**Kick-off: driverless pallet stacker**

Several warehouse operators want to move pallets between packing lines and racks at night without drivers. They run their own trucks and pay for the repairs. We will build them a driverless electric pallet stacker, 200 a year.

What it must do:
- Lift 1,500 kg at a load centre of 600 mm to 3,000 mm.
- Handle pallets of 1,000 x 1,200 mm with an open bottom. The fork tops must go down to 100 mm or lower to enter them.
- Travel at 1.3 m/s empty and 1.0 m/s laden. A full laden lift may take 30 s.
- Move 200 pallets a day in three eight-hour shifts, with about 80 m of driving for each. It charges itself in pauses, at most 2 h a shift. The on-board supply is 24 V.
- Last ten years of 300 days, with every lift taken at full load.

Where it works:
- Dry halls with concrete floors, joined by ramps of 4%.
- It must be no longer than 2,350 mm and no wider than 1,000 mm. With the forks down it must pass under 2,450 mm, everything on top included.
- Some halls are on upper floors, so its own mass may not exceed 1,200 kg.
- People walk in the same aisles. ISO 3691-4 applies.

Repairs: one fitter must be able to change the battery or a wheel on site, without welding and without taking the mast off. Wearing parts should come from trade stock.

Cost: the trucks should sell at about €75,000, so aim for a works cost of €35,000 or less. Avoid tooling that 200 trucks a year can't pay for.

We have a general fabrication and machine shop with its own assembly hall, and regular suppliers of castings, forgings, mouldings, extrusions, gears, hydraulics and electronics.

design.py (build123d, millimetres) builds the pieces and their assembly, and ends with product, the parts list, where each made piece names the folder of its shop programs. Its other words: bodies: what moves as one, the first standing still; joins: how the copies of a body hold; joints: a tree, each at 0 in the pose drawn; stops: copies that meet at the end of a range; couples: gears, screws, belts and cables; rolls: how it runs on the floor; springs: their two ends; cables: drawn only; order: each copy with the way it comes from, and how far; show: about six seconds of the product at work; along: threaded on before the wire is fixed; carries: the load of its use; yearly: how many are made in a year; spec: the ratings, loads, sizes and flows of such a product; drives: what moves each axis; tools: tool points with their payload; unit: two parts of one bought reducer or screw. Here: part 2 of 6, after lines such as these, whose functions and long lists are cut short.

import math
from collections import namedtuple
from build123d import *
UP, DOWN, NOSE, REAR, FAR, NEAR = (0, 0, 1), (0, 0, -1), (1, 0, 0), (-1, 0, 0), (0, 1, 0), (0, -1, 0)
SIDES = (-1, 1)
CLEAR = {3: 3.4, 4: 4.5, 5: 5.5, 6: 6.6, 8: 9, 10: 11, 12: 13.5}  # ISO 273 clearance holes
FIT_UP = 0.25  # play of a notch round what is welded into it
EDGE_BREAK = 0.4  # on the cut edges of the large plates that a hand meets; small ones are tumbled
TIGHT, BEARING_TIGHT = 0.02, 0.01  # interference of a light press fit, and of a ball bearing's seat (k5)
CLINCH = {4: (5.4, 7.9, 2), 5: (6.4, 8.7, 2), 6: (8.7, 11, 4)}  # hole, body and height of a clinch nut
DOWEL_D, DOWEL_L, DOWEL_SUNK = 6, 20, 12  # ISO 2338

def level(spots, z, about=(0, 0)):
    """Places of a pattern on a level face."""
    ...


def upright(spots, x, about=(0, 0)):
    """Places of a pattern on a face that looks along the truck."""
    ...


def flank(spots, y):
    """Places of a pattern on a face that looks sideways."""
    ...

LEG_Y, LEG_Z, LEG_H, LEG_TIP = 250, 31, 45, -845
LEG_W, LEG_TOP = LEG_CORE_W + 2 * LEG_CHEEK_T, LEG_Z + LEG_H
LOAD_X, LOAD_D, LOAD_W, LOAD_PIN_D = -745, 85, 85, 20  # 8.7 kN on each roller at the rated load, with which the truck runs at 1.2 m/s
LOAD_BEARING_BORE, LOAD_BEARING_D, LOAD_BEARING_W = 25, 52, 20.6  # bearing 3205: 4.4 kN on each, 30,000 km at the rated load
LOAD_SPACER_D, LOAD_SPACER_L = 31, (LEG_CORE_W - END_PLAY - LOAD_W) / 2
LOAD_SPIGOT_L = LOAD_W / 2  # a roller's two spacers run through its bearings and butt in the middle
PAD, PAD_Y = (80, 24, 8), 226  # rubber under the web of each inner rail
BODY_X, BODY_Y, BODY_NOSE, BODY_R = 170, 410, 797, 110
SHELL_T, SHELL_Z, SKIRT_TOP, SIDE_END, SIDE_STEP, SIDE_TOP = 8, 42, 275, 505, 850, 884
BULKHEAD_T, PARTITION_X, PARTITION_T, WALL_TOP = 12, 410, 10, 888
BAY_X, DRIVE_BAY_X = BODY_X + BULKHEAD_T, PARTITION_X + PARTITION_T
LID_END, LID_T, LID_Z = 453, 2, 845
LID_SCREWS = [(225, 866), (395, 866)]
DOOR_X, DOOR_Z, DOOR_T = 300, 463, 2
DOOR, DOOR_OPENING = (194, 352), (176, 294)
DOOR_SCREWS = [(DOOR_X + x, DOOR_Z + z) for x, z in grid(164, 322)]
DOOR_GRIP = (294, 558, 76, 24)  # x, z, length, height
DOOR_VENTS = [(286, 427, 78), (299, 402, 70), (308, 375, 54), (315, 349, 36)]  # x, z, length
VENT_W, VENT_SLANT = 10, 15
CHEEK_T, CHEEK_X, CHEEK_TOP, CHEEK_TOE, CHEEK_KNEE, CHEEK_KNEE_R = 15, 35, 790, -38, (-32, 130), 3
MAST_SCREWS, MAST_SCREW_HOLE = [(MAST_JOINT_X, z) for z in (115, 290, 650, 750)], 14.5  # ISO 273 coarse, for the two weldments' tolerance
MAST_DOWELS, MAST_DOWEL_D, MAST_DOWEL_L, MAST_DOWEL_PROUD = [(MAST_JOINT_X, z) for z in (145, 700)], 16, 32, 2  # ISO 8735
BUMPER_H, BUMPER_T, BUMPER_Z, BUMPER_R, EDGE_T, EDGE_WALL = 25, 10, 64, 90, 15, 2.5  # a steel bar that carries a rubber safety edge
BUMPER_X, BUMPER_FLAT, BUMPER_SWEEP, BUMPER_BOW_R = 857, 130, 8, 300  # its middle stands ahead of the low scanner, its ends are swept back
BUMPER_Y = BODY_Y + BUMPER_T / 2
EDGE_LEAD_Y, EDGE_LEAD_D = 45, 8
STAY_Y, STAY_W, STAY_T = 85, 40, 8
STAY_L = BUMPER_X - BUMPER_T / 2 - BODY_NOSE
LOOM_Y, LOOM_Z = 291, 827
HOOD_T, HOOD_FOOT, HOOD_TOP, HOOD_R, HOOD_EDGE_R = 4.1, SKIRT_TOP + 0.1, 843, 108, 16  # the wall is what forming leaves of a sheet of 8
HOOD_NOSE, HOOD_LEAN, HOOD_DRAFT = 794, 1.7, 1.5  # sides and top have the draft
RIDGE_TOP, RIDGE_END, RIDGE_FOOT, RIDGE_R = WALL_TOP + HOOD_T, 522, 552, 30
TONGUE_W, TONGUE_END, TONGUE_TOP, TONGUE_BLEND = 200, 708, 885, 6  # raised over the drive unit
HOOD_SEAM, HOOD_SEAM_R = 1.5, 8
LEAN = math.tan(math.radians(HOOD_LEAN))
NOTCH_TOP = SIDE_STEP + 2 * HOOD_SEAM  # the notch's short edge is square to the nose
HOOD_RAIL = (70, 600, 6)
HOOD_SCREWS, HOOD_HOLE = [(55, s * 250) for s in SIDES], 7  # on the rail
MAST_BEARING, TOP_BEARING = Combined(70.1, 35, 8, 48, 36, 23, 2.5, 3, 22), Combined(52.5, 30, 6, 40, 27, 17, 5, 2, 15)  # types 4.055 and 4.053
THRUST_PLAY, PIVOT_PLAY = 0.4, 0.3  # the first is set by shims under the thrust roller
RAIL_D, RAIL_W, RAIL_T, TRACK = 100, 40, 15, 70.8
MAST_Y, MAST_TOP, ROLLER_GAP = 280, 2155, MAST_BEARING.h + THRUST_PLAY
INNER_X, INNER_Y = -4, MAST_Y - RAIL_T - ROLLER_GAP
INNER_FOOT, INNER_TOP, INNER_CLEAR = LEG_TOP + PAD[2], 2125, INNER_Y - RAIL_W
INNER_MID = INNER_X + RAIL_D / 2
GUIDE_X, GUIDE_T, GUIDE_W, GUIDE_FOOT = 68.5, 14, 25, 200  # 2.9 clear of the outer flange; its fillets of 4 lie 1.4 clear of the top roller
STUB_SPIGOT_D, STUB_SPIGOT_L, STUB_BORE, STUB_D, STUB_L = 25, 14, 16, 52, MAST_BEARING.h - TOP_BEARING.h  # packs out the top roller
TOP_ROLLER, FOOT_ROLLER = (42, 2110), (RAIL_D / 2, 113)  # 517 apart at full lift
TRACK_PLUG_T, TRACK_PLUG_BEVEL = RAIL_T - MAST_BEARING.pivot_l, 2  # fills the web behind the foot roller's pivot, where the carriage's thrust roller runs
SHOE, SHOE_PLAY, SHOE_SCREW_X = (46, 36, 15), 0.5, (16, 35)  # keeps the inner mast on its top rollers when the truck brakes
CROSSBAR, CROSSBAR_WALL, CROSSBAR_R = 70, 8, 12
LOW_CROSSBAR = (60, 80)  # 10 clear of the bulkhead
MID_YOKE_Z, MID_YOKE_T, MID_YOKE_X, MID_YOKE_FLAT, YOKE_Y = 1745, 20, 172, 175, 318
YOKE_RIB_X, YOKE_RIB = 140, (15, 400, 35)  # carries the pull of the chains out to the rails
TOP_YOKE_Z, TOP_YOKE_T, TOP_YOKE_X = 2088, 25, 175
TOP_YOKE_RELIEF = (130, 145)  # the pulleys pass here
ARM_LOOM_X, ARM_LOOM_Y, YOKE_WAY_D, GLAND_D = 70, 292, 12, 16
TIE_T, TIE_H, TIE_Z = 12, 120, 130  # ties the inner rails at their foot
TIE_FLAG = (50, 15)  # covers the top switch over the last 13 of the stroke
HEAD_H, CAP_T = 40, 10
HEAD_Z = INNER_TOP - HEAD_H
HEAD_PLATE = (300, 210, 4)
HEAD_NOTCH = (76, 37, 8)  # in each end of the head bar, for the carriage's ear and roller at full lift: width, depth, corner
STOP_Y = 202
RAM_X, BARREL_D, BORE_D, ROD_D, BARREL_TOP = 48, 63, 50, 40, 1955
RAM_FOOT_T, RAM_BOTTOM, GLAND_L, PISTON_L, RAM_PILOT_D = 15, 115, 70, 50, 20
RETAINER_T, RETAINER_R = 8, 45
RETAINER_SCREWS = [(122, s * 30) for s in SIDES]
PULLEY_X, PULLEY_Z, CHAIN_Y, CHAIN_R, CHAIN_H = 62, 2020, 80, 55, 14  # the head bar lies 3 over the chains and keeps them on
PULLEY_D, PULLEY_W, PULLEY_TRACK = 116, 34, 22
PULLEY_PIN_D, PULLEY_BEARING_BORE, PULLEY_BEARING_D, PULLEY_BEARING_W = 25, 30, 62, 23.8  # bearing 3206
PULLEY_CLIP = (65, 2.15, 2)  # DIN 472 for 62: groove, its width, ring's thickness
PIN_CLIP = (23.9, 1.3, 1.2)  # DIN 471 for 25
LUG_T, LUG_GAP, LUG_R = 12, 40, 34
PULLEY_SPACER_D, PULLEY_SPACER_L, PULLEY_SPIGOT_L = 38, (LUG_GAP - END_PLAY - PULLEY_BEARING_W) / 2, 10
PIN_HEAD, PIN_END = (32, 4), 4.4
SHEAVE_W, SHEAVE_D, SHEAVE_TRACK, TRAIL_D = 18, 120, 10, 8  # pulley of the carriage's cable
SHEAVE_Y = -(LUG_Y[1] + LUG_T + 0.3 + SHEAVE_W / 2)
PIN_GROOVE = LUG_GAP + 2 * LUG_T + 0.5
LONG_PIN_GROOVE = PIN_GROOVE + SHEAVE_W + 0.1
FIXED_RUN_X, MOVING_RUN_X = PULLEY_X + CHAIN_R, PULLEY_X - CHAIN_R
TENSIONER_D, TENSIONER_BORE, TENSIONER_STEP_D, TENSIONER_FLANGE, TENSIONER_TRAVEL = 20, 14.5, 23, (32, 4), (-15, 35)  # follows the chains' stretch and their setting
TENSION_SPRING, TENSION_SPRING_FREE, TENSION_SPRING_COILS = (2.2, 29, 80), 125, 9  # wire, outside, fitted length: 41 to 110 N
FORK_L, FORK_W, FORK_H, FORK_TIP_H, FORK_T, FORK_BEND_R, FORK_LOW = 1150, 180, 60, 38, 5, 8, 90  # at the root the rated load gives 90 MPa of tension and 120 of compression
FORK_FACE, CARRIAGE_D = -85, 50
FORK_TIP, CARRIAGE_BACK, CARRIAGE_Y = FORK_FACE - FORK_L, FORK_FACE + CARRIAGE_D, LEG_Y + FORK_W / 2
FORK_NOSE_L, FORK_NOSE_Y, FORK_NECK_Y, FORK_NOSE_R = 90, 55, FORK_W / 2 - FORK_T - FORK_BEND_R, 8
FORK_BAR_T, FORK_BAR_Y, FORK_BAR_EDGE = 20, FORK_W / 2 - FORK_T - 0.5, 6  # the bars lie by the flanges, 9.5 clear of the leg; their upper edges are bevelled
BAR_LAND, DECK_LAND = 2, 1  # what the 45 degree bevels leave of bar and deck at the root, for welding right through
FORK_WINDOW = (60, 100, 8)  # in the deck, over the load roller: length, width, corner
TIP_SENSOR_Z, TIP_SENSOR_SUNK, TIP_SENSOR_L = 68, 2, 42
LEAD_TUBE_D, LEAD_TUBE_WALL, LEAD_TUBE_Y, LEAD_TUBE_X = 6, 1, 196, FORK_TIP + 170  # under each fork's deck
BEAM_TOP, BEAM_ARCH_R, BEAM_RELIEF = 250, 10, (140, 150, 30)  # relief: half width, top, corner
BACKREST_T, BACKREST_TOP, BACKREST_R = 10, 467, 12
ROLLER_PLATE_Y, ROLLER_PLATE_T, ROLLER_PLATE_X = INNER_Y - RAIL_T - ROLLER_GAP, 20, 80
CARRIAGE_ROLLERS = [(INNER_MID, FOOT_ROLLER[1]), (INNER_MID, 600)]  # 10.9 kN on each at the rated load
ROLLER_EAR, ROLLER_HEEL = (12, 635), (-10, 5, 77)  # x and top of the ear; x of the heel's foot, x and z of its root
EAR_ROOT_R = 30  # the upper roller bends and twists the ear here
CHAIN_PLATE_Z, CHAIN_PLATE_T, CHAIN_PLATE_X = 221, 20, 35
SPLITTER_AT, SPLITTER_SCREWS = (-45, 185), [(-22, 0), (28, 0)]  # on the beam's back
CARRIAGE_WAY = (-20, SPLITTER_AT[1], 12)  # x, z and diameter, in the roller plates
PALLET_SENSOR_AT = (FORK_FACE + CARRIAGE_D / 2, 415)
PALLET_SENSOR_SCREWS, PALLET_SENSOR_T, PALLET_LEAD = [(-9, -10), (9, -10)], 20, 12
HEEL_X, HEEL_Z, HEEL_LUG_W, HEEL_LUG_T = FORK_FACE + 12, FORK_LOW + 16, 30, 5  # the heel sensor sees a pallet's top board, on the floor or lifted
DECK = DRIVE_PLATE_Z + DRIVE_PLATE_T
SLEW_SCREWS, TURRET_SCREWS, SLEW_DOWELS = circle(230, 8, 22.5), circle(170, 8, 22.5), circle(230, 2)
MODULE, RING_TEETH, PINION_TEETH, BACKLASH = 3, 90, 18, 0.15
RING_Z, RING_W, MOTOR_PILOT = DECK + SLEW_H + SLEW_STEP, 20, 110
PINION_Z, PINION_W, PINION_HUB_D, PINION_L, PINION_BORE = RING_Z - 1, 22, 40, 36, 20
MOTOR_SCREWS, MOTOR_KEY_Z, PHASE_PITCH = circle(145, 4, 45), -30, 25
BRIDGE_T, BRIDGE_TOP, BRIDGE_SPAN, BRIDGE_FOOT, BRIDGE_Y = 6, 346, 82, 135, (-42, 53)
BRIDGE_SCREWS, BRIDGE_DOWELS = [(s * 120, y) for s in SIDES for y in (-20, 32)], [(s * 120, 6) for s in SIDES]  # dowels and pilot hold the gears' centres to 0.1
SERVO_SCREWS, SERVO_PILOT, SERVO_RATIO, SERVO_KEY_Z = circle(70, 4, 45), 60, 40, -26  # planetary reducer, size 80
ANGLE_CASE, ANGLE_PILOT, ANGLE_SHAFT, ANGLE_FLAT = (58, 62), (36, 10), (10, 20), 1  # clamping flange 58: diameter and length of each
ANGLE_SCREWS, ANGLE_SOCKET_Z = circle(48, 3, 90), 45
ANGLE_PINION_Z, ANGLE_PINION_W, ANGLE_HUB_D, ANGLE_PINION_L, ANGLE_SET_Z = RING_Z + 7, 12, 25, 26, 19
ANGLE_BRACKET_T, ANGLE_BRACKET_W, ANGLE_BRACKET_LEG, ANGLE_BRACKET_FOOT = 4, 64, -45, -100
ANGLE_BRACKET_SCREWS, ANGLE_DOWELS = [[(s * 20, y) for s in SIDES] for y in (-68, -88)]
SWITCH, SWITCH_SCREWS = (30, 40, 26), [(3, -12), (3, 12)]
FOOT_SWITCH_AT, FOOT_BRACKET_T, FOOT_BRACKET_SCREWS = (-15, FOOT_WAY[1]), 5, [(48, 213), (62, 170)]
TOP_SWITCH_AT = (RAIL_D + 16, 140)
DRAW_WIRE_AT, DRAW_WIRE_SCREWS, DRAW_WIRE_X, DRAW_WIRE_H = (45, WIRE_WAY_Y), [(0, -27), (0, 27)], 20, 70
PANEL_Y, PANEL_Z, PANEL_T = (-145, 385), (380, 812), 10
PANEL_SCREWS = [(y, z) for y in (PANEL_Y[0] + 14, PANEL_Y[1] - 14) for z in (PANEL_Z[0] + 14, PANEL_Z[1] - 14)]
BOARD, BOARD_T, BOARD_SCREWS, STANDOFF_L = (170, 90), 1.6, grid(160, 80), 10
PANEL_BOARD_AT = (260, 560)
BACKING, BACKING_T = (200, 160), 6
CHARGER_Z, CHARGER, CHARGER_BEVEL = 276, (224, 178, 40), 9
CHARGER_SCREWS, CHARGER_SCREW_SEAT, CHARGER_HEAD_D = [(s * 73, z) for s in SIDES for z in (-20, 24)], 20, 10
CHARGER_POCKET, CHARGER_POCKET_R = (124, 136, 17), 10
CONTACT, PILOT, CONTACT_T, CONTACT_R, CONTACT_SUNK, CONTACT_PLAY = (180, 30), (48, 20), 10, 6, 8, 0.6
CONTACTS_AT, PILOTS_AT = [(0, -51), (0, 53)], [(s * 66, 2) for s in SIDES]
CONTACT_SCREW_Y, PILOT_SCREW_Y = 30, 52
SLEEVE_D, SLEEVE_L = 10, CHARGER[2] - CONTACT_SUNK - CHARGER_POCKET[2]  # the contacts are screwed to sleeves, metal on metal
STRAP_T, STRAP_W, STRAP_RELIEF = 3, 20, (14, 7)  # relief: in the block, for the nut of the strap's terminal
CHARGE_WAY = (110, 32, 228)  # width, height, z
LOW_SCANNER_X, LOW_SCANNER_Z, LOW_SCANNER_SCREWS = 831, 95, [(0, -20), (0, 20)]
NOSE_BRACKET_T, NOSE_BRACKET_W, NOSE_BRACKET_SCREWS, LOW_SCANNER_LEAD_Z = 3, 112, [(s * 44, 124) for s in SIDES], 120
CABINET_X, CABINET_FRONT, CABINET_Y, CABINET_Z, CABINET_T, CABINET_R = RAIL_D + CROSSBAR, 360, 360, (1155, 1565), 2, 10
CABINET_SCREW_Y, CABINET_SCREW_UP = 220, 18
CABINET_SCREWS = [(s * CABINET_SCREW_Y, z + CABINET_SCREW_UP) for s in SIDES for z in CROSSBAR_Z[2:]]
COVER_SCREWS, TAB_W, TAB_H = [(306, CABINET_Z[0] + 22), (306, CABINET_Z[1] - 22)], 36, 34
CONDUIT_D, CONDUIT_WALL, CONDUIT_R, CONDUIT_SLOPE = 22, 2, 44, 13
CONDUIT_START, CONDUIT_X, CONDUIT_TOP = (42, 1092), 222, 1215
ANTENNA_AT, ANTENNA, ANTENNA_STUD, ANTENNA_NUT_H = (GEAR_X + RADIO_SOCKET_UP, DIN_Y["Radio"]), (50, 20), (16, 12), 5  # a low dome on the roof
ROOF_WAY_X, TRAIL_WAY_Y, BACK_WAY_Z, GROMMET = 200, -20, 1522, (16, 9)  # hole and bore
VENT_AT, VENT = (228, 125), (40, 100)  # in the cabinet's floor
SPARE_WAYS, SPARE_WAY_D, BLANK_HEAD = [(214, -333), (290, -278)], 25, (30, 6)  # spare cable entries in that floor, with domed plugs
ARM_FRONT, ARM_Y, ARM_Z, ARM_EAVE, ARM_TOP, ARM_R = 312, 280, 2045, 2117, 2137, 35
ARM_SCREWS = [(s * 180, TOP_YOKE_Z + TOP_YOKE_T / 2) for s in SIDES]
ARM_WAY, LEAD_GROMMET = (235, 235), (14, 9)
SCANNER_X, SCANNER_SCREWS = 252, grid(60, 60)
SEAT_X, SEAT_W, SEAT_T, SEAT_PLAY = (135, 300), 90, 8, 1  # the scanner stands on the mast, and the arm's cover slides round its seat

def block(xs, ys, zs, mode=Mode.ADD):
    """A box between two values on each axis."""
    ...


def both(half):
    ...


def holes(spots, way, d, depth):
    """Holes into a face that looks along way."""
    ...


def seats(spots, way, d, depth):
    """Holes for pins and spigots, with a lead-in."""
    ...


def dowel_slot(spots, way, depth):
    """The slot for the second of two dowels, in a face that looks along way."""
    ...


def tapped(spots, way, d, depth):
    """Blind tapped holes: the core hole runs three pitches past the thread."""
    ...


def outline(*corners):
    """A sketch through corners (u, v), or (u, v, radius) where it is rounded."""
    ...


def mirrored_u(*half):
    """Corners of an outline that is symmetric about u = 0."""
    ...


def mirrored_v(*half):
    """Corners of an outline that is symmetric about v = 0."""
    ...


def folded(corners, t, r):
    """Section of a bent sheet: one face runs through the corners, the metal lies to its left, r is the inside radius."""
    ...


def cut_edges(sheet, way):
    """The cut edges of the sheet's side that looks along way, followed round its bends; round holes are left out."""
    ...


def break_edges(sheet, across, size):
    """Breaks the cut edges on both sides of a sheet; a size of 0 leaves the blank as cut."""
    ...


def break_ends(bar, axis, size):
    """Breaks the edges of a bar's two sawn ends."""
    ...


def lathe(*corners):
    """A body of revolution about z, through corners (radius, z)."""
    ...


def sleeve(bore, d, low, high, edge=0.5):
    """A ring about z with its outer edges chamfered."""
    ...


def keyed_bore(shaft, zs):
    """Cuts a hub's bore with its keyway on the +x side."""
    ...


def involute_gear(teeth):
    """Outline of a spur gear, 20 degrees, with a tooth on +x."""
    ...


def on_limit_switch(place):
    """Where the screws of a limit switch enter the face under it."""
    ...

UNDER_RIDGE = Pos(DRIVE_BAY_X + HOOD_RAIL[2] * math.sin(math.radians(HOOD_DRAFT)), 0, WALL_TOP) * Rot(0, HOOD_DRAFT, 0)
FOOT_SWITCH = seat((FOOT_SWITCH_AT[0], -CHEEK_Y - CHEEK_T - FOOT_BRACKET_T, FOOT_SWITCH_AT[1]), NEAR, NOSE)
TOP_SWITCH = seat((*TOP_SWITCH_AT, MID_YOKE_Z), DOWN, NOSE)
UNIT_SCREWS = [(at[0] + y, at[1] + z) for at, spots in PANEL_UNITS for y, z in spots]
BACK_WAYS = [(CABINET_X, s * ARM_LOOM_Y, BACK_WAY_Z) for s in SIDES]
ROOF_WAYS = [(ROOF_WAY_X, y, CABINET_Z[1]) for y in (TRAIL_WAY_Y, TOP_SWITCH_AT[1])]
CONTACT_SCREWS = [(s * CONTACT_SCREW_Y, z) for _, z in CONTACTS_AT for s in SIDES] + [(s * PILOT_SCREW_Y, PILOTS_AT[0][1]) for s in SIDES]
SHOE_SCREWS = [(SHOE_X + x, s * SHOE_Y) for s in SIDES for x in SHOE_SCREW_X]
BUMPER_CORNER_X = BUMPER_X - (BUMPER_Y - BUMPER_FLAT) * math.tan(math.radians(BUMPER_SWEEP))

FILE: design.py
def along_bumper(section):
    """A section (outward, up) swept along the middle of the bumper's bar."""
    corners = mirrored_v((BODY_X, -BUMPER_Y), (BUMPER_CORNER_X, -BUMPER_Y), (BUMPER_X, -BUMPER_FLAT))
    with BuildLine() as path:
        FilletPolyline(*corners, radius=[BUMPER_R, BUMPER_BOW_R, BUMPER_BOW_R, BUMPER_R])
    sweep(Plane((BODY_X, -BUMPER_Y, 0), x_dir=NEAR, z_dir=REAR) * section, path.line)


def make_bumper():
    with BuildPart() as bar:
        along_bumper(outline(*mirrored_v((-BUMPER_T / 2, BUMPER_H / 2), (BUMPER_T / 2, BUMPER_H / 2))))
        holes([(BUMPER_X + BUMPER_T / 2, EDGE_LEAD_Y, 0)], NOSE, EDGE_LEAD_D, BUMPER_T)  # for the edge's lead
    return bar.part


def make_safety_edge():
    """A hollow rubber strip with a switch all along it."""
    foot, half = BUMPER_T / 2, BUMPER_H / 2
    strip = lambda wall: outline(*mirrored_v((foot + wall, half - wall), (foot + EDGE_T - wall, half - wall, half - wall - 1)))
    with BuildPart() as edge:
        along_bumper(strip(0) - strip(EDGE_WALL))
    return edge.part


def make_stay():
    """Holds the bumper off the skirt, and guides the hood's rim"""
    with BuildPart() as stay:
        block((0, STAY_L), both(STAY_W / 2), both(STAY_T / 2))
    return stay.part


def make_hood_rail():
    with BuildPart() as rail:
        block((0, HOOD_RAIL[0]), both(HOOD_RAIL[1] / 2), (-HOOD_RAIL[2], 0))
        holes(level(HOOD_SCREWS, 0), UP, 6, HOOD_RAIL[2])
    return rail.part


def make_charger_backing():
    with BuildPart() as plate:
        with BuildSketch():
            RectangleRounded(*BACKING, 6)
            with Locations((0, CHARGE_WAY[2] - CHARGER_Z)):
                RectangleRounded(*CHARGE_WAY[:2], 8, mode=Mode.SUBTRACT)
        extrude(amount=BACKING_T)
        holes(level(CHARGER_SCREWS, BACKING_T), UP, 5, BACKING_T)
    return plate.part


def make_mast_pad():
    with BuildPart() as pad:
        with BuildSketch():
            RectangleRounded(*PAD[:2], 4)
        extrude(amount=PAD[2])
    return pad.part


def make_load_pin():
    r, end = LOAD_PIN_D / 2 - 0.01, LEG_W / 2
    return lathe((0, -end), (r - 1, -end), (r, -end + 1), (r, end - 1), (r - 1, end), (0, end))


def spacer(pin, spigot, spigot_l, d, length):
    """A bush that stays in its bearing, whose face is z = 0; its chamfer leads the wheel in between the lugs."""
    bore, r = pin / 2 + 0.03, (spigot + BEARING_TIGHT) / 2
    return lathe((bore + 0.5, -length), (d / 2 - 1, -length), (d / 2, 1 - length), (d / 2, 0), (r, 0), (r, spigot_l - 0.5), (r - 0.5, spigot_l),
                 (bore + 0.5, spigot_l), (bore, spigot_l - 0.5), (bore, 0.5 - length))


def make_load_spacer():
    return spacer(LOAD_PIN_D, LOAD_BEARING_BORE, LOAD_SPIGOT_L, LOAD_SPACER_D, LOAD_SPACER_L)


def make_foot_bracket():
    x, z = FOOT_SWITCH_AT
    left, half = x - SWITCH[0] / 2, SWITCH[1] / 2 + 2
    with BuildPart() as bracket:
        extrude(Plane.XZ * outline((left, z - half, 3), (CHEEK_X, z - half, 5), (CHEEK_X + 12, 158, 5), (75, 158, 5), (75, z + half, 5), (left, z + half, 3)), FOOT_BRACKET_T, dir=NEAR)
        holes(flank(FOOT_BRACKET_SCREWS, 0), FAR, CLEAR[6], FOOT_BRACKET_T)
        holes([(x, 0, z) for x, _, z in on_limit_switch(FOOT_SWITCH)], FAR, 4, FOOT_BRACKET_T)
    return bracket.part


# Covers


def hood_body(inset, rear, bottom):
    """The hood as a solid, drawn in by inset: its plan leans back, and its top steps down from the ridge."""
    slope = math.tan(math.radians(HOOD_DRAFT))
    width = lambda x: BODY_Y - inset - (x - SIDE_END) * slope
    nose = lambda z: HOOD_NOSE - inset - (z - SKIRT_TOP) * LEAN
    plan = lambda z: Pos(0, 0, z) * outline(*mirrored_v((rear, width(rear)), (nose(z), width(nose(z)), HOOD_R - inset)))
    top = lambda x: (x, HOOD_TOP - inset - (x - RIDGE_FOOT) * slope)
    ridge = lambda x: (x, RIDGE_TOP - inset - (x - DRIVE_BAY_X) * slope)
    shift, front, half = inset * math.tan(math.atan2(RIDGE_TOP - HOOD_TOP, RIDGE_FOOT - RIDGE_END) / 2), HOOD_NOSE + 20, TONGUE_W / 2 - inset
    side = outline((rear - 1, bottom - 1), (front, bottom - 1), top(front), (*top(RIDGE_FOOT - shift), RIDGE_R + inset), (*ridge(RIDGE_END - shift), RIDGE_R - inset), ridge(rear - 1))
    with BuildPart() as tongue:
        extrude(Pos(0, 0, HOOD_TOP - 30) * outline(*mirrored_v((RIDGE_END - 40, half + 3), (TONGUE_END - inset, half - 4, half - 14))), 90, dir=UP)
        split(bisect_by=Plane((RIDGE_END, 0, TONGUE_TOP - inset), z_dir=(slope, 0, 1)), keep=Keep.BOTTOM)
        fillet([e for e in tongue.faces().sort_by(Axis.Z)[-1].edges() if e.center().X > RIDGE_END], HOOD_EDGE_R - inset)
    with BuildPart() as body:
        loft([plan(bottom), plan(RIDGE_TOP + 10)], ruled=True)
        extrude(Plane.XZ * side, BODY_Y + 20, both=True, mode=Mode.INTERSECT)
        rim = [e for e in body.edges() if e.bounding_box().min.Z > HOOD_TOP - inset - 10 and e.center().X > rear + 1 and (abs(e.center().Y) > BODY_Y / 2 or e.center().X > TONGUE_END)]
        fillet(rim, HOOD_EDGE_R - inset)
        plain = body.part
        add(tongue.part)
        fillet(new_edges(plain, tongue.part, combined=body.part), TONGUE_BLEND + inset)
    return body.part


def make_hood():
    """Its own x axis is square to the nose."""
    rear, edge = LID_END + HOOD_SEAM, SIDE_END + HOOD_SEAM
    notch = outline((rear - 9, SKIRT_TOP - 9), (edge, SKIRT_TOP - 9), (edge, NOTCH_TOP, HOOD_SEAM_R), (rear - 9, NOTCH_TOP - (edge - rear + 9) * LEAN))
    with BuildPart() as shell:
        add(hood_body(0, rear, HOOD_FOOT))
        add(hood_body(HOOD_T, rear - 10, SKIRT_TOP - 10), mode=Mode.SUBTRACT)
        extrude(Plane.XZ * notch, BODY_Y + 20, both=True, mode=Mode.SUBTRACT)
        holes([(UNDER_RIDGE * Pos(*at, HOOD_T + 1)).position for at in HOOD_SCREWS], UNDER_RIDGE.z_axis.direction, HOOD_HOLE, HOOD_T + 2)
    with BuildPart() as hood:
        add(shell.part, rotation=(0, HOOD_LEAN, 0))
    return hood.part


def make_battery_lid(edge=EDGE_BREAK):
    y, top = BODY_Y + LID_T, WALL_TOP + LID_T
    with BuildPart() as lid:
        extrude(Plane.YZ.offset(BODY_X) * folded([(y, LID_Z), (y, top), (-y, top), (-y, LID_Z)], LID_T, 2.5), LID_END - BODY_X, dir=NOSE)
        for s in SIDES:
            holes(flank(LID_SCREWS, s * y), (0, s, 0), CLEAR[6], LID_T)
        break_edges(lid, UP, edge)
    return lid.part


def make_battery_door(edge=EDGE_BREAK):
    with BuildPart() as door:
        with BuildSketch(Plane.XZ):
            with Locations((DOOR_X, DOOR_Z)):
                RectangleRounded(*DOOR, 6)
            with Locations(DOOR_GRIP[:2]):
                RectangleRounded(*DOOR_GRIP[2:], 8, mode=Mode.SUBTRACT)
            for x, z, length in DOOR_VENTS:
                with Locations((x, z)):
                    SlotOverall(length, VENT_W, rotation=VENT_SLANT, mode=Mode.SUBTRACT)
            with Locations(*DOOR_SCREWS):
                Circle(CLEAR[6] / 2, mode=Mode.SUBTRACT)
        extrude(amount=DOOR_T / 2, both=True)
        break_edges(door, FAR, edge)
    return door.part


# Mast


def channel(low, high):
    """A rail with its back on y = 0, open toward -y."""
    section = mirrored_u((RAIL_D / 2, 0), (RAIL_D / 2, -RAIL_W), (TRACK / 2, -RAIL_W), (TRACK / 2, -RAIL_T))
    extrude(Pos(RAIL_D / 2, 0, low) * outline(*section), high - low, dir=UP)


def make_far_outer_rail(edge=EDGE_BREAK):
    with BuildPart() as rail:
        channel(LEG_TOP, MAST_TOP)
        seats(flank([TOP_ROLLER], -RAIL_T), NEAR, STUB_SPIGOT_D, RAIL_T)
        holes(flank(MAST_SCREWS, 0), FAR, 12, RAIL_T)
        seats(flank(MAST_DOWELS, 0), FAR, MAST_DOWEL_D - TIGHT, RAIL_T)
        break_ends(rail, Axis.Z, edge)
    return rail.part


def make_near_outer_rail(edge=EDGE_BREAK):
    with BuildPart() as rail:
        add(mirror(make_far_outer_rail(edge), Plane.XZ, mode=Mode.PRIVATE))
    return rail.part


def make_far_inner_rail():
    with BuildPart() as rail:
        channel(INNER_FOOT, INNER_TOP)
        seats([(FOOT_ROLLER[0] - INNER_X, 0, FOOT_ROLLER[1])], FAR, MAST_BEARING.pivot, RAIL_T)
    return rail.part


def make_near_inner_rail():
    with BuildPart() as rail:
        add(mirror(make_far_inner_rail(), Plane.XZ, mode=Mode.PRIVATE))
    return rail.part


def make_track_plug(stock=0):
    """Bears on the pivot's end at z = 0; welded all round in its bevel, and ground flush with the web."""
    r, top = (MAST_BEARING.pivot - PIVOT_PLAY) / 2, TRACK_PLUG_T + stock
    bevel = TRACK_PLUG_BEVEL + stock
    return lathe((0, 0), (r, 0), (r, top - bevel), (r - bevel, top), (0, top))


def make_guide_bar():
    """Runs on the outer mast's top roller. The two rails get their bars clamped back to back, and are pressed straight to 0.3 before the frame is welded."""
    with BuildPart() as bar:
        block((0, GUIDE_T), both(GUIDE_W / 2), (0, INNER_TOP - GUIDE_FOOT))
    return bar.part


def box_tube(depth, height):
    with BuildSketch(Plane.XZ) as section:
        RectangleRounded(depth, height, CROSSBAR_R)
        RectangleRounded(depth - 2 * CROSSBAR_WALL, height - 2 * CROSSBAR_WALL, CROSSBAR_R - CROSSBAR_WALL, mode=Mode.SUBTRACT)
    extrude(section.sketch, MAST_Y, both=True)


def make_crossbar():
    with BuildPart() as tube:
        box_tube(*LOW_CROSSBAR)
    return tube.part


def make_cabinet_bar(edge=EDGE_BREAK):
    with BuildPart() as tube:
        box_tube(CROSSBAR, CROSSBAR)
        holes([(CROSSBAR / 2, s * CABINET_SCREW_Y, CABINET_SCREW_UP) for s in SIDES], NOSE, 8, CROSSBAR_WALL)
        break_ends(tube, Axis.Y, edge)
    return tube.part


def yoke_claw(start):
    """The end of a plate that grips an outer rail from the nose side."""
    y = MAST_Y + FIT_UP
    return [(RAIL_D, y), (start, y), (start, y + 14, 6)]


def make_middle_yoke(edge=EDGE_BREAK):
    top = MID_YOKE_T
    with BuildPart() as yoke:
        extrude(outline(*mirrored_v(*yoke_claw(25), (RAIL_D, YOKE_Y, 30), (MID_YOKE_X, MID_YOKE_FLAT, 80))), top, dir=UP)
        holes([(FIXED_RUN_X, s * CHAIN_Y, top) for s in SIDES], UP, CLEAR[12], top)
        holes([(ARM_LOOM_X, s * ARM_LOOM_Y, top) for s in SIDES], UP, YOKE_WAY_D, top)
        holes([(FIXED_RUN_X, SHEAVE_Y, top)], UP, TENSIONER_D, top)
        holes(level(RETAINER_SCREWS, top), UP, 10, top)
        tapped([(x, y, 0) for x, y, _ in on_limit_switch(TOP_SWITCH)], DOWN, 4, 11)
        break_edges(yoke, UP, edge)
    return yoke.part


def make_yoke_rib():
    t, length, height = YOKE_RIB
    with BuildPart() as rib:
        block((0, t), both(length / 2), (0, height))
    return rib.part


def make_top_yoke(edge=EDGE_BREAK):
    x, y = TOP_YOKE_RELIEF
    with BuildPart() as yoke:
        extrude(outline(*mirrored_v((x, y, 15), (RAIL_D, y + 30, 15), *yoke_claw(38), (RAIL_D - 10, YOKE_Y, 60), (TOP_YOKE_X, YOKE_Y, 45))), TOP_YOKE_T, dir=UP)
        tapped([(TOP_YOKE_X, y, z - TOP_YOKE_Z) for y, z in ARM_SCREWS], NOSE, 8, 16)
        tapped(level(SHOE_SCREWS, TOP_YOKE_T), UP, 6, 12)
        break_edges(yoke, UP, edge)
    return yoke.part


def make_back_shoe():
    """Its face x = 0 lies by the inner rail's flange."""
    length, width, t = SHOE
    with BuildPart() as shoe:
        extrude(outline(*mirrored_v((0, width / 2, 3), (length, width / 2, 3))), t, dir=UP)
        holes([(x, 0, t) for x in SHOE_SCREW_X], UP, CLEAR[6], t)
    return shoe.part


def make_scanner_riser():
    with BuildPart() as riser:
        block((SEAT_X[0], TOP_YOKE_X), both(SEAT_W / 2), (0, ARM_TOP - SEAT_T - TOP_YOKE_Z - TOP_YOKE_T))
    return riser.part


def make_scanner_seat():
    with BuildPart() as plate:
        extrude(outline(*mirrored_v((SEAT_X[0], SEAT_W / 2), (SEAT_X[1], SEAT_W / 2, 10))), SEAT_T, dir=DOWN)
        holes(level(SCANNER_SCREWS, 0, (SCANNER_X, 0)), UP, CLEAR[4], SEAT_T)
        holes([(SCANNER_X, 0, 0)], UP, 20, SEAT_T)
    return plate.part


def conduit_corner():
    x, z = CONDUIT_START
    return CONDUIT_X, z + (CONDUIT_X - x) * math.tan(math.radians(CONDUIT_SLOPE))


def make_conduit():
    """Leads a loom from the mast's side up into the cabinet."""
    with BuildPart() as tube:
        with BuildLine(Plane.XZ) as path:
            FilletPolyline(CONDUIT_START, conduit_corner(), (CONDUIT_X, CONDUIT_TOP), radius=CONDUIT_R)
        with BuildSketch(Plane((CONDUIT_X, 0, CONDUIT_TOP))):
            Circle(CONDUIT_D / 2)
            Circle(CONDUIT_D / 2 - CONDUIT_WALL, mode=Mode.SUBTRACT)
        sweep(path=path.line)
    return tube.part


def make_top_stub():
    """Takes the pivot of a top roller; z = 0 is the face on which it is welded."""
    spigot, r, floor = (STUB_SPIGOT_D - PIVOT_PLAY) / 2, TOP_BEARING.pivot / 2, STUB_L - TOP_BEARING.pivot_l - 0.5
    return lathe((STUB_BORE / 2, -STUB_SPIGOT_L), (spigot - 1, -STUB_SPIGOT_L), (spigot, 1 - STUB_SPIGOT_L), (spigot, 0), (STUB_D / 2, 0), (STUB_D / 2, STUB_L - 0.5),
                 (STUB_D / 2 - 0.5, STUB_L), (r + 0.5, STUB_L), (r, STUB_L - 0.5), (r, floor), (STUB_BORE / 2, floor))


def make_inner_tie():
    with BuildPart() as tie:
        block((-TIE_T, 0), both(INNER_CLEAR), (0, TIE_H))
        block((-TIE_T, 0), [TOP_SWITCH_AT[1] + y for y in both(TIE_FLAG[0] / 2)], (TIE_H, TIE_H + TIE_FLAG[1]))
    return tie.part


def make_head_bar():
    width, depth, corner = HEAD_NOTCH
    with BuildPart() as bar:
        with BuildSketch():
            with Locations((INNER_MID, 0)):
                Rectangle(RAIL_D, 2 * INNER_CLEAR)
            with Locations(*[(INNER_MID, y) for y in both(INNER_CLEAR)]):
                RectangleRounded(width, 2 * depth, corner, mode=Mode.SUBTRACT)
        extrude(amount=HEAD_H)
        seats([(RAM_X, 0, 0)], DOWN, RAM_PILOT_D, HEAD_H)
    return bar.part

def make_head_cap(edge=EDGE_BREAK):
    with BuildPart() as cap:
        block((INNER_X, INNER_X + RAIL_D), both(INNER_Y), (0, CAP_T))
        holes([(RAM_X, 0, CAP_T)], UP, CLEAR[10], CAP_T)
        holes([(INNER_MID, s * STOP_Y, CAP_T) for s in SIDES], UP, CLEAR[10], CAP_T)
        break_ends(cap, Axis.Y, edge)
    return cap.part


def make_head_plate(edge=EDGE_BREAK):
    """Shields the pulleys on the fork side."""
    width, height, t = HEAD_PLATE
    with BuildPart() as plate:
        extrude(Plane.YZ * outline(*mirrored_u((width / 2, 0), (width / 2, -height, 15))), t, dir=REAR)
        break_edges(plate, NOSE, edge)
    return plate.part


def make_pulley_lug():
    """Hangs under the head bar, with the pin's hole at the origin."""
    back, top = INNER_X - PULLEY_X, HEAD_Z - PULLEY_Z
    with BuildPart() as lug:
        extrude(Plane.XZ * outline((back, top), (back, -LUG_R, 10), (LUG_R, -LUG_R, LUG_R - 10), (LUG_R, top)), LUG_T, dir=FAR)
        seats([(0, 0, 0)], NEAR, PULLEY_PIN_D, LUG_T)
        holes([(LUG_R, LUG_T / 2, 0)], NOSE, 6, LUG_R)  # set screw on the pin
    return lug.part


def headed_pin(groove_at):
    """Its head bears on the inner lug at z = 0, and a circlip shuts it in."""
    r, (head, height), (groove, width, _), end = PULLEY_PIN_D / 2 - 0.01, PIN_HEAD, PIN_CLIP, groove_at + PIN_END
    with BuildPart() as pin:
        add(lathe((0, -height), (head / 2 - 0.5, -height), (head / 2, 0.5 - height), (head / 2, 0), (r, 0), (r, end - 1), (r - 1, end), (0, end)))
        add(sleeve(groove, PULLEY_PIN_D + 4, groove_at, groove_at + width), mode=Mode.SUBTRACT)
    return pin.part


def make_pulley_pin():
    return headed_pin(PIN_GROOVE)


def make_long_pulley_pin():
    return headed_pin(LONG_PIN_GROOVE)


def make_chain_pulley():
    half, seat_half, r, bore = PULLEY_W / 2, PULLEY_BEARING_W / 2, PULLEY_D / 2, PULLEY_BEARING_D / 2 - 0.01
    tread, track, (groove, width, _) = CHAIN_R - CHAIN_H / 2, PULLEY_TRACK / 2, PULLEY_CLIP
    return lathe((bore - 3, -half), (r - 1, -half), (r, 1 - half), (r, -track), (tread, -track), (tread, track), (r, track), (r, half - 1), (r - 1, half),
                 (bore + 0.5, half), (bore, half - 0.5), (bore, seat_half + width), (groove / 2, seat_half + width), (groove / 2, seat_half),
                 (bore, seat_half), (bore, -seat_half), (bore - 3, -seat_half))


def make_pulley_spacer():
    return spacer(PULLEY_PIN_D, PULLEY_BEARING_BORE, PULLEY_SPIGOT_L, PULLEY_SPACER_D, PULLEY_SPACER_L)


def make_cable_sheave():
    half, r, bore, floor, track = SHEAVE_W / 2, SHEAVE_D / 2, PULLEY_PIN_D / 2 + 0.05, CHAIN_R - TRAIL_D / 2, SHEAVE_TRACK / 2
    return lathe((bore, -half), (r - 1, -half), (r, 1 - half), (r, -track), (floor, -track), (floor, track), (r, track), (r, half - 1), (r - 1, half),
                 (bore + 0.5, half), (bore, half - 0.5))


TENSIONER_TOP, TENSIONER_THREAD = MID_YOKE_T - TENSIONER_TRAVEL[0], 18


def make_cable_tensioner():
    """Slides in the middle yoke, whose underside is z = 0."""
    r, step, bore, (flange, t), foot, top = TENSIONER_D / 2 - 0.1, TENSIONER_STEP_D / 2, TENSIONER_BORE / 2, TENSIONER_FLANGE, -TENSION_SPRING[2], TENSIONER_TOP
    with BuildPart() as tube:
        add(lathe((bore, foot - t), (flange / 2 - 0.5, foot - t), (flange / 2, foot - t + 0.5), (flange / 2, foot), (step, foot), (step, -TENSIONER_TRAVEL[1]), (r, -TENSIONER_TRAVEL[1]),
                  (r, top - 0.5), (r - 0.5, top), (bore, top)))
        holes([(0, 0, top)], UP, GLAND_D, TENSIONER_THREAD)
    return tube.part


def coil(wire, outer, length):
    return lathe((outer / 2 - wire, 0), (outer / 2, 0), (outer / 2, length), (outer / 2 - wire, length))


def make_tension_spring():
    return coil(*TENSION_SPRING)


def make_ram_retainer():
    (x, y), edge = RETAINER_SCREWS[1], 18
    with BuildPart() as retainer:
        extrude(outline(*mirrored_v((RAM_X - RETAINER_R, RETAINER_R, RETAINER_R - 1), (x + edge, RETAINER_R, 8))), RETAINER_T, dir=DOWN)
        holes([(RAM_X, 0, 0)], UP, BARREL_D + 0.5, RETAINER_T)
        holes(level(RETAINER_SCREWS, 0), UP, CLEAR[10], RETAINER_T)
    return retainer.part


# Carriage


def fork_depth(x):
    """The fork tapers evenly from its face to its tip."""
    return FORK_H - (FORK_H - FORK_TIP_H) * (FORK_FACE - x) / FORK_L


def fork_side(top):
    end = FORK_TIP + FORK_NOSE_L
    return outline((FORK_FACE, top), (end, top), (end, -fork_depth(end)), (FORK_FACE, -FORK_H))


def fork_channel():
    half, end = FORK_W / 2, FORK_TIP + FORK_NOSE_L
    with BuildPart() as fork:
        extrude(Plane.YZ.offset(end) * folded([(half, -FORK_H), (half, 0), (-half, 0), (-half, -FORK_H)], FORK_T, FORK_BEND_R), FORK_FACE - end, dir=NOSE)
        extrude(Plane.XZ * fork_side(1), FORK_W, both=True, mode=Mode.INTERSECT)
        extrude(outline(*mirrored_v((end, FORK_NECK_Y), (FORK_TIP, FORK_NOSE_Y, FORK_NOSE_R + FORK_T))), FORK_T, dir=DOWN)
        with BuildSketch():
            with Locations((LOAD_X, 0)):
                RectangleRounded(*FORK_WINDOW)
        extrude(amount=-FORK_T, mode=Mode.SUBTRACT)
    return fork.part


def make_fork():
    bevel = FORK_T - DECK_LAND
    with BuildPart() as fork:
        add(fork_channel())
        under = [edge for edge in cut_edges(fork, DOWN) if FORK_TIP + FORK_NOSE_L + 1 < edge.center().X < FORK_FACE - 1]  # nose and root are welded
        chamfer(cut_edges(fork, UP) + under, EDGE_BREAK)
        extrude(Plane.XZ * outline((FORK_FACE, 0), (FORK_FACE - bevel, 0), (FORK_FACE, -bevel)), FORK_W, both=True, mode=Mode.SUBTRACT)
    return fork.part


def fork_bar_blank():
    with BuildPart() as bar:
        extrude(Plane.XZ * fork_side(-FORK_T), FORK_BAR_T / 2, both=True)
    return bar.part


def make_fork_bar():
    """Two of these carry each fork. Bevelled from both sides, they are welded to the beam before the channel covers them"""
    half, top, bevel = FORK_BAR_T / 2, -FORK_T, (FORK_BAR_T - BAR_LAND) / 2
    with BuildPart() as bar:
        add(fork_bar_blank())
        break_edges(bar, FAR, EDGE_BREAK)
        for s in SIDES:
            extrude(outline((FORK_FACE, s * half), (FORK_FACE - bevel, s * half), (FORK_FACE, s * (half - bevel))), FORK_H, dir=DOWN, mode=Mode.SUBTRACT)
            extrude(Plane.YZ * outline((s * half, top), (s * (half - FORK_BAR_EDGE), top), (s * half, top - FORK_BAR_EDGE)), -FORK_TIP, dir=REAR, mode=Mode.SUBTRACT)
    return bar.part


def make_fork_nose():
    end = FORK_TIP + FORK_NOSE_L - 2
    y = FORK_NOSE_Y + (FORK_NECK_Y - FORK_NOSE_Y) * (end - FORK_TIP) / FORK_NOSE_L
    with BuildPart() as nose:
        extrude(Pos(0, 0, -FORK_T) * folded(mirrored_v((end, y), (FORK_TIP, FORK_NOSE_Y)), FORK_T, FORK_NOSE_R), FORK_TIP_H - FORK_T, dir=DOWN)
        holes([(FORK_TIP, 0, TIP_SENSOR_Z - FORK_LOW)], REAR, 12, FORK_T)  # M12 x 1
    return nose.part


def make_lead_tube():
    """Shields a tip sensor's lead"""
    with BuildPart() as tube:
        add(coil(LEAD_TUBE_WALL, LEAD_TUBE_D, CARRIAGE_BACK - LEAD_TUBE_X))
    return tube.part


def make_carriage_beam(edge=EDGE_BREAK):
    """A solid plate that arches over both legs; each fork butts on it with its whole section."""
    foot, crown, half, (y, top, r) = FORK_LOW - FORK_H, FORK_LOW - FORK_T, FORK_BAR_Y - FORK_BAR_T, BEAM_RELIEF
    face = outline(*mirrored_u((y, top, r), (y, foot), (LEG_Y - half, foot), (LEG_Y - half, crown, BEAM_ARCH_R), (LEG_Y + half, crown, BEAM_ARCH_R), (LEG_Y + half, foot),
                               (CARRIAGE_Y, foot), (CARRIAGE_Y, BEAM_TOP)))
    with BuildPart() as beam:
        extrude(Plane.YZ.offset(FORK_FACE) * face, CARRIAGE_D, dir=NOSE)
        tapped(upright(SPLITTER_SCREWS, CARRIAGE_BACK, SPLITTER_AT), NOSE, 3, 8)
        break_edges(beam, NOSE, edge)
    return beam.part


def make_heel_lug():
    """Hangs in the beam's relief, with the sensor's hole at the origin"""
    half = HEEL_LUG_W / 2
    with BuildPart() as lug:
        extrude(Plane.YZ * outline(*mirrored_u((half, BEAM_RELIEF[1] - HEEL_Z), (half, -half, 8))), HEEL_LUG_T, dir=NOSE)
        holes([(0, 0, 0)], REAR, 12, HEEL_LUG_T)  # M12 x 1
    return lug.part


def make_backrest(edge=EDGE_BREAK):
    y, foot, (x, z) = CARRIAGE_Y + BACKREST_T, FORK_LOW - FORK_H, PALLET_SENSOR_AT
    with BuildPart() as hoop:
        extrude(Plane.YZ.offset(FORK_FACE) * folded([(y, foot), (y, BACKREST_TOP), (-y, BACKREST_TOP), (-y, foot)], BACKREST_T, BACKREST_R), CARRIAGE_D, dir=NOSE)
        holes([(x + u, -y, z + v) for u, v in PALLET_SENSOR_SCREWS], NEAR, 4, BACKREST_T)
        holes([(x, -y, z + PALLET_LEAD)], NEAR, 7, BACKREST_T)
        break_edges(hoop, UP, edge)
    return hoop.part


def make_roller_plate(edge=EDGE_BREAK):
    """Its heel backs the beam behind the fork's inner side; its ear carries the upper roller."""
    foot, (ear, top), (toe, root, low) = FORK_LOW - FORK_H, ROLLER_EAR, ROLLER_HEEL
    side = outline((CARRIAGE_BACK, foot), (toe, foot, 8), (root, low, 8), (ROLLER_PLATE_X, low, 20), (ROLLER_PLATE_X, top, 20), (ear, top, 20), (ear, BACKREST_TOP, EAR_ROOT_R), (CARRIAGE_BACK, BACKREST_TOP))
    with BuildPart() as plate:
        extrude(Plane.XZ * side, ROLLER_PLATE_T / 2, both=True)
        holes(flank(CARRIAGE_ROLLERS, ROLLER_PLATE_T / 2), FAR, MAST_BEARING.pivot, ROLLER_PLATE_T)
        holes(flank([CARRIAGE_WAY[:2]], ROLLER_PLATE_T / 2), FAR, CARRIAGE_WAY[2], ROLLER_PLATE_T)
        break_edges(plate, FAR, edge)
    return plate.part


def make_chain_plate():
    y, top = ROLLER_PLATE_Y - ROLLER_PLATE_T, CHAIN_PLATE_T
    with BuildPart() as plate:
        block((CARRIAGE_BACK, CHAIN_PLATE_X), both(y), (0, top))
        holes([(RAM_X, 0, top)], UP, 2 * RETAINER_R + 14, top)  # passes the cylinder and its retainer
        holes([(MOVING_RUN_X, s * CHAIN_Y, top) for s in SIDES], UP, CLEAR[12], top)
        holes([(MOVING_RUN_X, SHEAVE_Y, top)], UP, GLAND_D, top)
        tapped([(DRAW_WIRE_X, DRAW_WIRE_AT[1], 0)], DOWN, 4, 11)
    return plate.part


# Steering


def make_ring_gear():
    with BuildPart() as gear:
        extrude(involute_gear(RING_TEETH), RING_W, dir=UP)
        r = MOTOR_PILOT / 2
        add(lathe((0, 0), (r, 0), (r, RING_W - 0.5), (r + 0.5, RING_W), (0, RING_W)), mode=Mode.SUBTRACT)
        holes(level(TURRET_SCREWS, RING_W), UP, CLEAR[10], RING_W)
        holes(level(MOTOR_SCREWS, RING_W), UP, 8, RING_W)
    return gear.part


def make_steering_pinion():
    with BuildPart() as pinion:
        extrude(involute_gear(PINION_TEETH), PINION_W, dir=UP)
        r = PINION_HUB_D / 2
        add(lathe((0, PINION_W), (r, PINION_W), (r, PINION_L - 1), (r - 1, PINION_L), (0, PINION_L)))
        keyed_bore(PINION_BORE, (0, PINION_L))
    return pinion.part


def make_servo_bridge():
    """Holds the steering servo over the pinion; the origin lies on the servo's axis and face."""
    foot = DECK - BRIDGE_TOP + BRIDGE_T
    section = folded(mirrored_u((BRIDGE_FOOT, foot), (BRIDGE_SPAN, foot), (BRIDGE_SPAN, 0)), BRIDGE_T, 8)
    with BuildPart() as bridge:
        extrude(Plane.XZ.offset(-BRIDGE_Y[0]) * section, BRIDGE_Y[1] - BRIDGE_Y[0], dir=FAR)
        holes([(0, 0, 0)], UP, SERVO_PILOT + TIGHT, BRIDGE_T)
        holes(level(SERVO_SCREWS, 0), UP, CLEAR[5], BRIDGE_T)
        holes(level(BRIDGE_SCREWS, foot), UP, CLEAR[8], BRIDGE_T)
        holes(level(BRIDGE_DOWELS[:1], foot), UP, DOWEL_D + TIGHT, BRIDGE_T)
        dowel_slot(level(BRIDGE_DOWELS, foot), UP, BRIDGE_T)
    return bridge.part


def make_angle_pinion():
    """Turns the angle encoder; its set screw bears on the shaft's flat."""
    r, bore = ANGLE_HUB_D / 2, ANGLE_SHAFT[0] + TIGHT
    with BuildPart() as pinion:
        extrude(involute_gear(PINION_TEETH), ANGLE_PINION_W, dir=UP)
        add(lathe((0, ANGLE_PINION_W), (r, ANGLE_PINION_W), (r, ANGLE_PINION_L - 1), (r - 1, ANGLE_PINION_L), (0, ANGLE_PINION_L)))
        seats([(0, 0, ANGLE_PINION_L)], UP, bore, ANGLE_PINION_L)
        holes([(r, 0, ANGLE_SET_Z)], NOSE, 4, r)
    return pinion.part


def make_angle_bracket():
    """Holds the angle encoder over its pinion; the origin lies on the encoder's axis and face."""
    t, half = ANGLE_BRACKET_T, ANGLE_BRACKET_W / 2
    foot = DECK - BRIDGE_TOP + t
    with BuildPart() as bracket:
        extrude(Plane.YZ * folded([(half, 0), (ANGLE_BRACKET_LEG, 0), (ANGLE_BRACKET_LEG, foot), (ANGLE_BRACKET_FOOT, foot)], t, 5), half, both=True)
        holes([(0, 0, 0)], UP, ANGLE_PILOT[0] + 0.2, t)
        holes(level(ANGLE_SCREWS, 0), UP, CLEAR[4], t)
        holes(level(ANGLE_BRACKET_SCREWS, foot), UP, CLEAR[8], t)
        holes(level(ANGLE_DOWELS[:1], foot), UP, DOWEL_D + TIGHT, t)
        dowel_slot(level(ANGLE_DOWELS, foot), UP, t)
    return bracket.part


# Electrics


def make_power_panel():
    """Spreads the controllers' heat into the partition."""
    with BuildPart() as panel:
        with BuildSketch(Plane.YZ):
            with Locations((sum(PANEL_Y) / 2, sum(PANEL_Z) / 2)):
                RectangleRounded(PANEL_Y[1] - PANEL_Y[0], PANEL_Z[1] - PANEL_Z[0], 6)
        extrude(amount=PANEL_T)
        holes(upright(PANEL_SCREWS, PANEL_T), NOSE, CLEAR[8], PANEL_T)
        holes(upright(UNIT_SCREWS, PANEL_T), NOSE, 5, PANEL_T)
        holes(upright(BOARD_SCREWS, PANEL_T, PANEL_BOARD_AT), NOSE, 3, PANEL_T)
    return panel.part


def make_io_board():
    """CAN node with four switched outputs and eight inputs"""
    with BuildPart() as board:
        with BuildSketch():
            Rectangle(*BOARD)
            with Locations(*BOARD_SCREWS):
                Circle(1.6, mode=Mode.SUBTRACT)
        extrude(amount=BOARD_T)
    return board.part


def make_charger_block():
    width, height, t = CHARGER
    with BuildPart() as insulator:
        block(both(width / 2), both(height / 2), (0, t))
        chamfer(insulator.edges().group_by(Axis.Z)[-1], CHARGER_BEVEL)
        with BuildSketch(Plane.XY.offset(t)):
            for size, places in ((CONTACT, CONTACTS_AT), (PILOT, PILOTS_AT)):
                with Locations(*places):
                    RectangleRounded(size[0] + CONTACT_PLAY, size[1] + CONTACT_PLAY, CONTACT_R)
        extrude(amount=-CONTACT_SUNK, mode=Mode.SUBTRACT)
        with BuildSketch():
            RectangleRounded(*CHARGER_POCKET[:2], CHARGER_POCKET_R)
        extrude(amount=CHARGER_POCKET[2], mode=Mode.SUBTRACT)
        holes([(*CONTACTS_AT[0], CHARGER_POCKET[2])], DOWN, *STRAP_RELIEF)
        holes(level(CONTACT_SCREWS, t), UP, SLEEVE_D + 0.2, t)
        with Locations(*level(CHARGER_SCREWS, t)):
            CounterBoreHole(CLEAR[5] / 2, CHARGER_HEAD_D / 2, t - CHARGER_SCREW_SEAT)
    return insulator.part


def contact(size, screws):
    with BuildPart() as bar:
        with BuildSketch():
            RectangleRounded(*size, CONTACT_R)
        extrude(amount=CONTACT_T)
        holes([(x, 0, CONTACT_T) for x in screws], UP, 6, CONTACT_T)
    return bar.part


def make_charge_contact():
    return contact(CONTACT, both(CONTACT_SCREW_Y))


def make_pilot_contact():
    return contact(PILOT, [PILOT_SCREW_Y - PILOTS_AT[1][0]])


def make_charge_strap():
    """Brings the upper contact down to a terminal at the window in the skirt"""
    (_, low), (_, high), half = *CONTACTS_AT, STRAP_W / 2
    with BuildPart() as strap:
        extrude(outline(*mirrored_u((half, low - half, 4), (half, high - half, 4), (CONTACT_SCREW_Y + half, high - half, 4), (CONTACT_SCREW_Y + half, high + half, 4))), STRAP_T, dir=DOWN)
        holes([(x, high, 0) for x in both(CONTACT_SCREW_Y)], UP, CLEAR[6], STRAP_T)
        holes([(0, low, 0)], UP, CLINCH[6][0], STRAP_T)
    return strap.part


def make_nose_bracket():
    t, low = NOSE_BRACKET_T, LOW_SCANNER_Z - NOSE_BRACKET_T
    with BuildPart() as bracket:
        extrude(Plane.XZ * folded([(BODY_NOSE, LOW_SCANNER_Z + 42), (BODY_NOSE, low), (LOW_SCANNER_X + 28, low)], t, 3), NOSE_BRACKET_W / 2, both=True)
        holes(upright(NOSE_BRACKET_SCREWS, BODY_NOSE), REAR, CLEAR[5], t)
        holes([(BODY_NOSE, 0, LOW_SCANNER_LEAD_Z)], REAR, LEAD_GROMMET[0], t)
        holes(level(LOW_SCANNER_SCREWS, low, (LOW_SCANNER_X, 0)), DOWN, CLEAR[4], t)
    return bracket.part


def tab(x, y, z, rise, t):
    """A tab bent from the edge y of a level panel whose outer face is at z, with a relief at each end."""
    s, way, r = math.copysign(1, y), math.copysign(1, rise), t
    start = y - s * (r + t + 2)
    block((x - TAB_W / 2 - t - 1, x + TAB_W / 2 + t + 1), (start, y), (z, z + way * t), Mode.SUBTRACT)
    corners = [(start, z), (y, z), (y, z + rise)]
    extrude(Plane.YZ.offset(x) * folded(corners if s * way > 0 else corners[::-1], t, r), TAB_W / 2, both=True)


def make_cabinet_tray(edge=EDGE_BREAK):
    t, (low, high), front, y = CABINET_T, CABINET_Z, CABINET_FRONT - CABINET_T - 0.3, CABINET_Y - CABINET_T
    with BuildPart() as tray:
        extrude(Plane.XZ * folded([(front, high), (CABINET_X, high), (CABINET_X, low), (front, low)], t, t), y, both=True)
        extrude(outline(*mirrored_v((CABINET_X - 1, y - 0.3), (front, y - 0.3, CABINET_R))), high + 1, dir=UP, mode=Mode.INTERSECT)
        break_edges(tray, NOSE, edge)  # the tabs lie hidden, and stay as cut
        for s in SIDES:
            tab(COVER_SCREWS[0][0], s * y, low, TAB_H, t)
            tab(COVER_SCREWS[1][0], s * y, high, -TAB_H, t)
            holes(flank(COVER_SCREWS, s * y), (0, s, 0), CLINCH[4][0], t)
        holes([(CONDUIT_X - 4, s * LOOM_Y, low) for s in SIDES], DOWN, 34, t)
        holes(BACK_WAYS, REAR, GROMMET[0], t)
        holes(ROOF_WAYS, UP, GROMMET[0], t)
        holes([(*ANTENNA_AT, high)], UP, ANTENNA_STUD[0] + 0.5, t)
        holes(level(SPARE_WAYS, low), DOWN, SPARE_WAY_D, t)
        holes(upright(CABINET_SCREWS, CABINET_X), REAR, CLEAR[8], t)
        with BuildSketch(Plane.XY.offset(low)):
            with Locations(VENT_AT):
                RectangleRounded(*VENT, 3)
        extrude(amount=t, mode=Mode.SUBTRACT)
    return tray.part
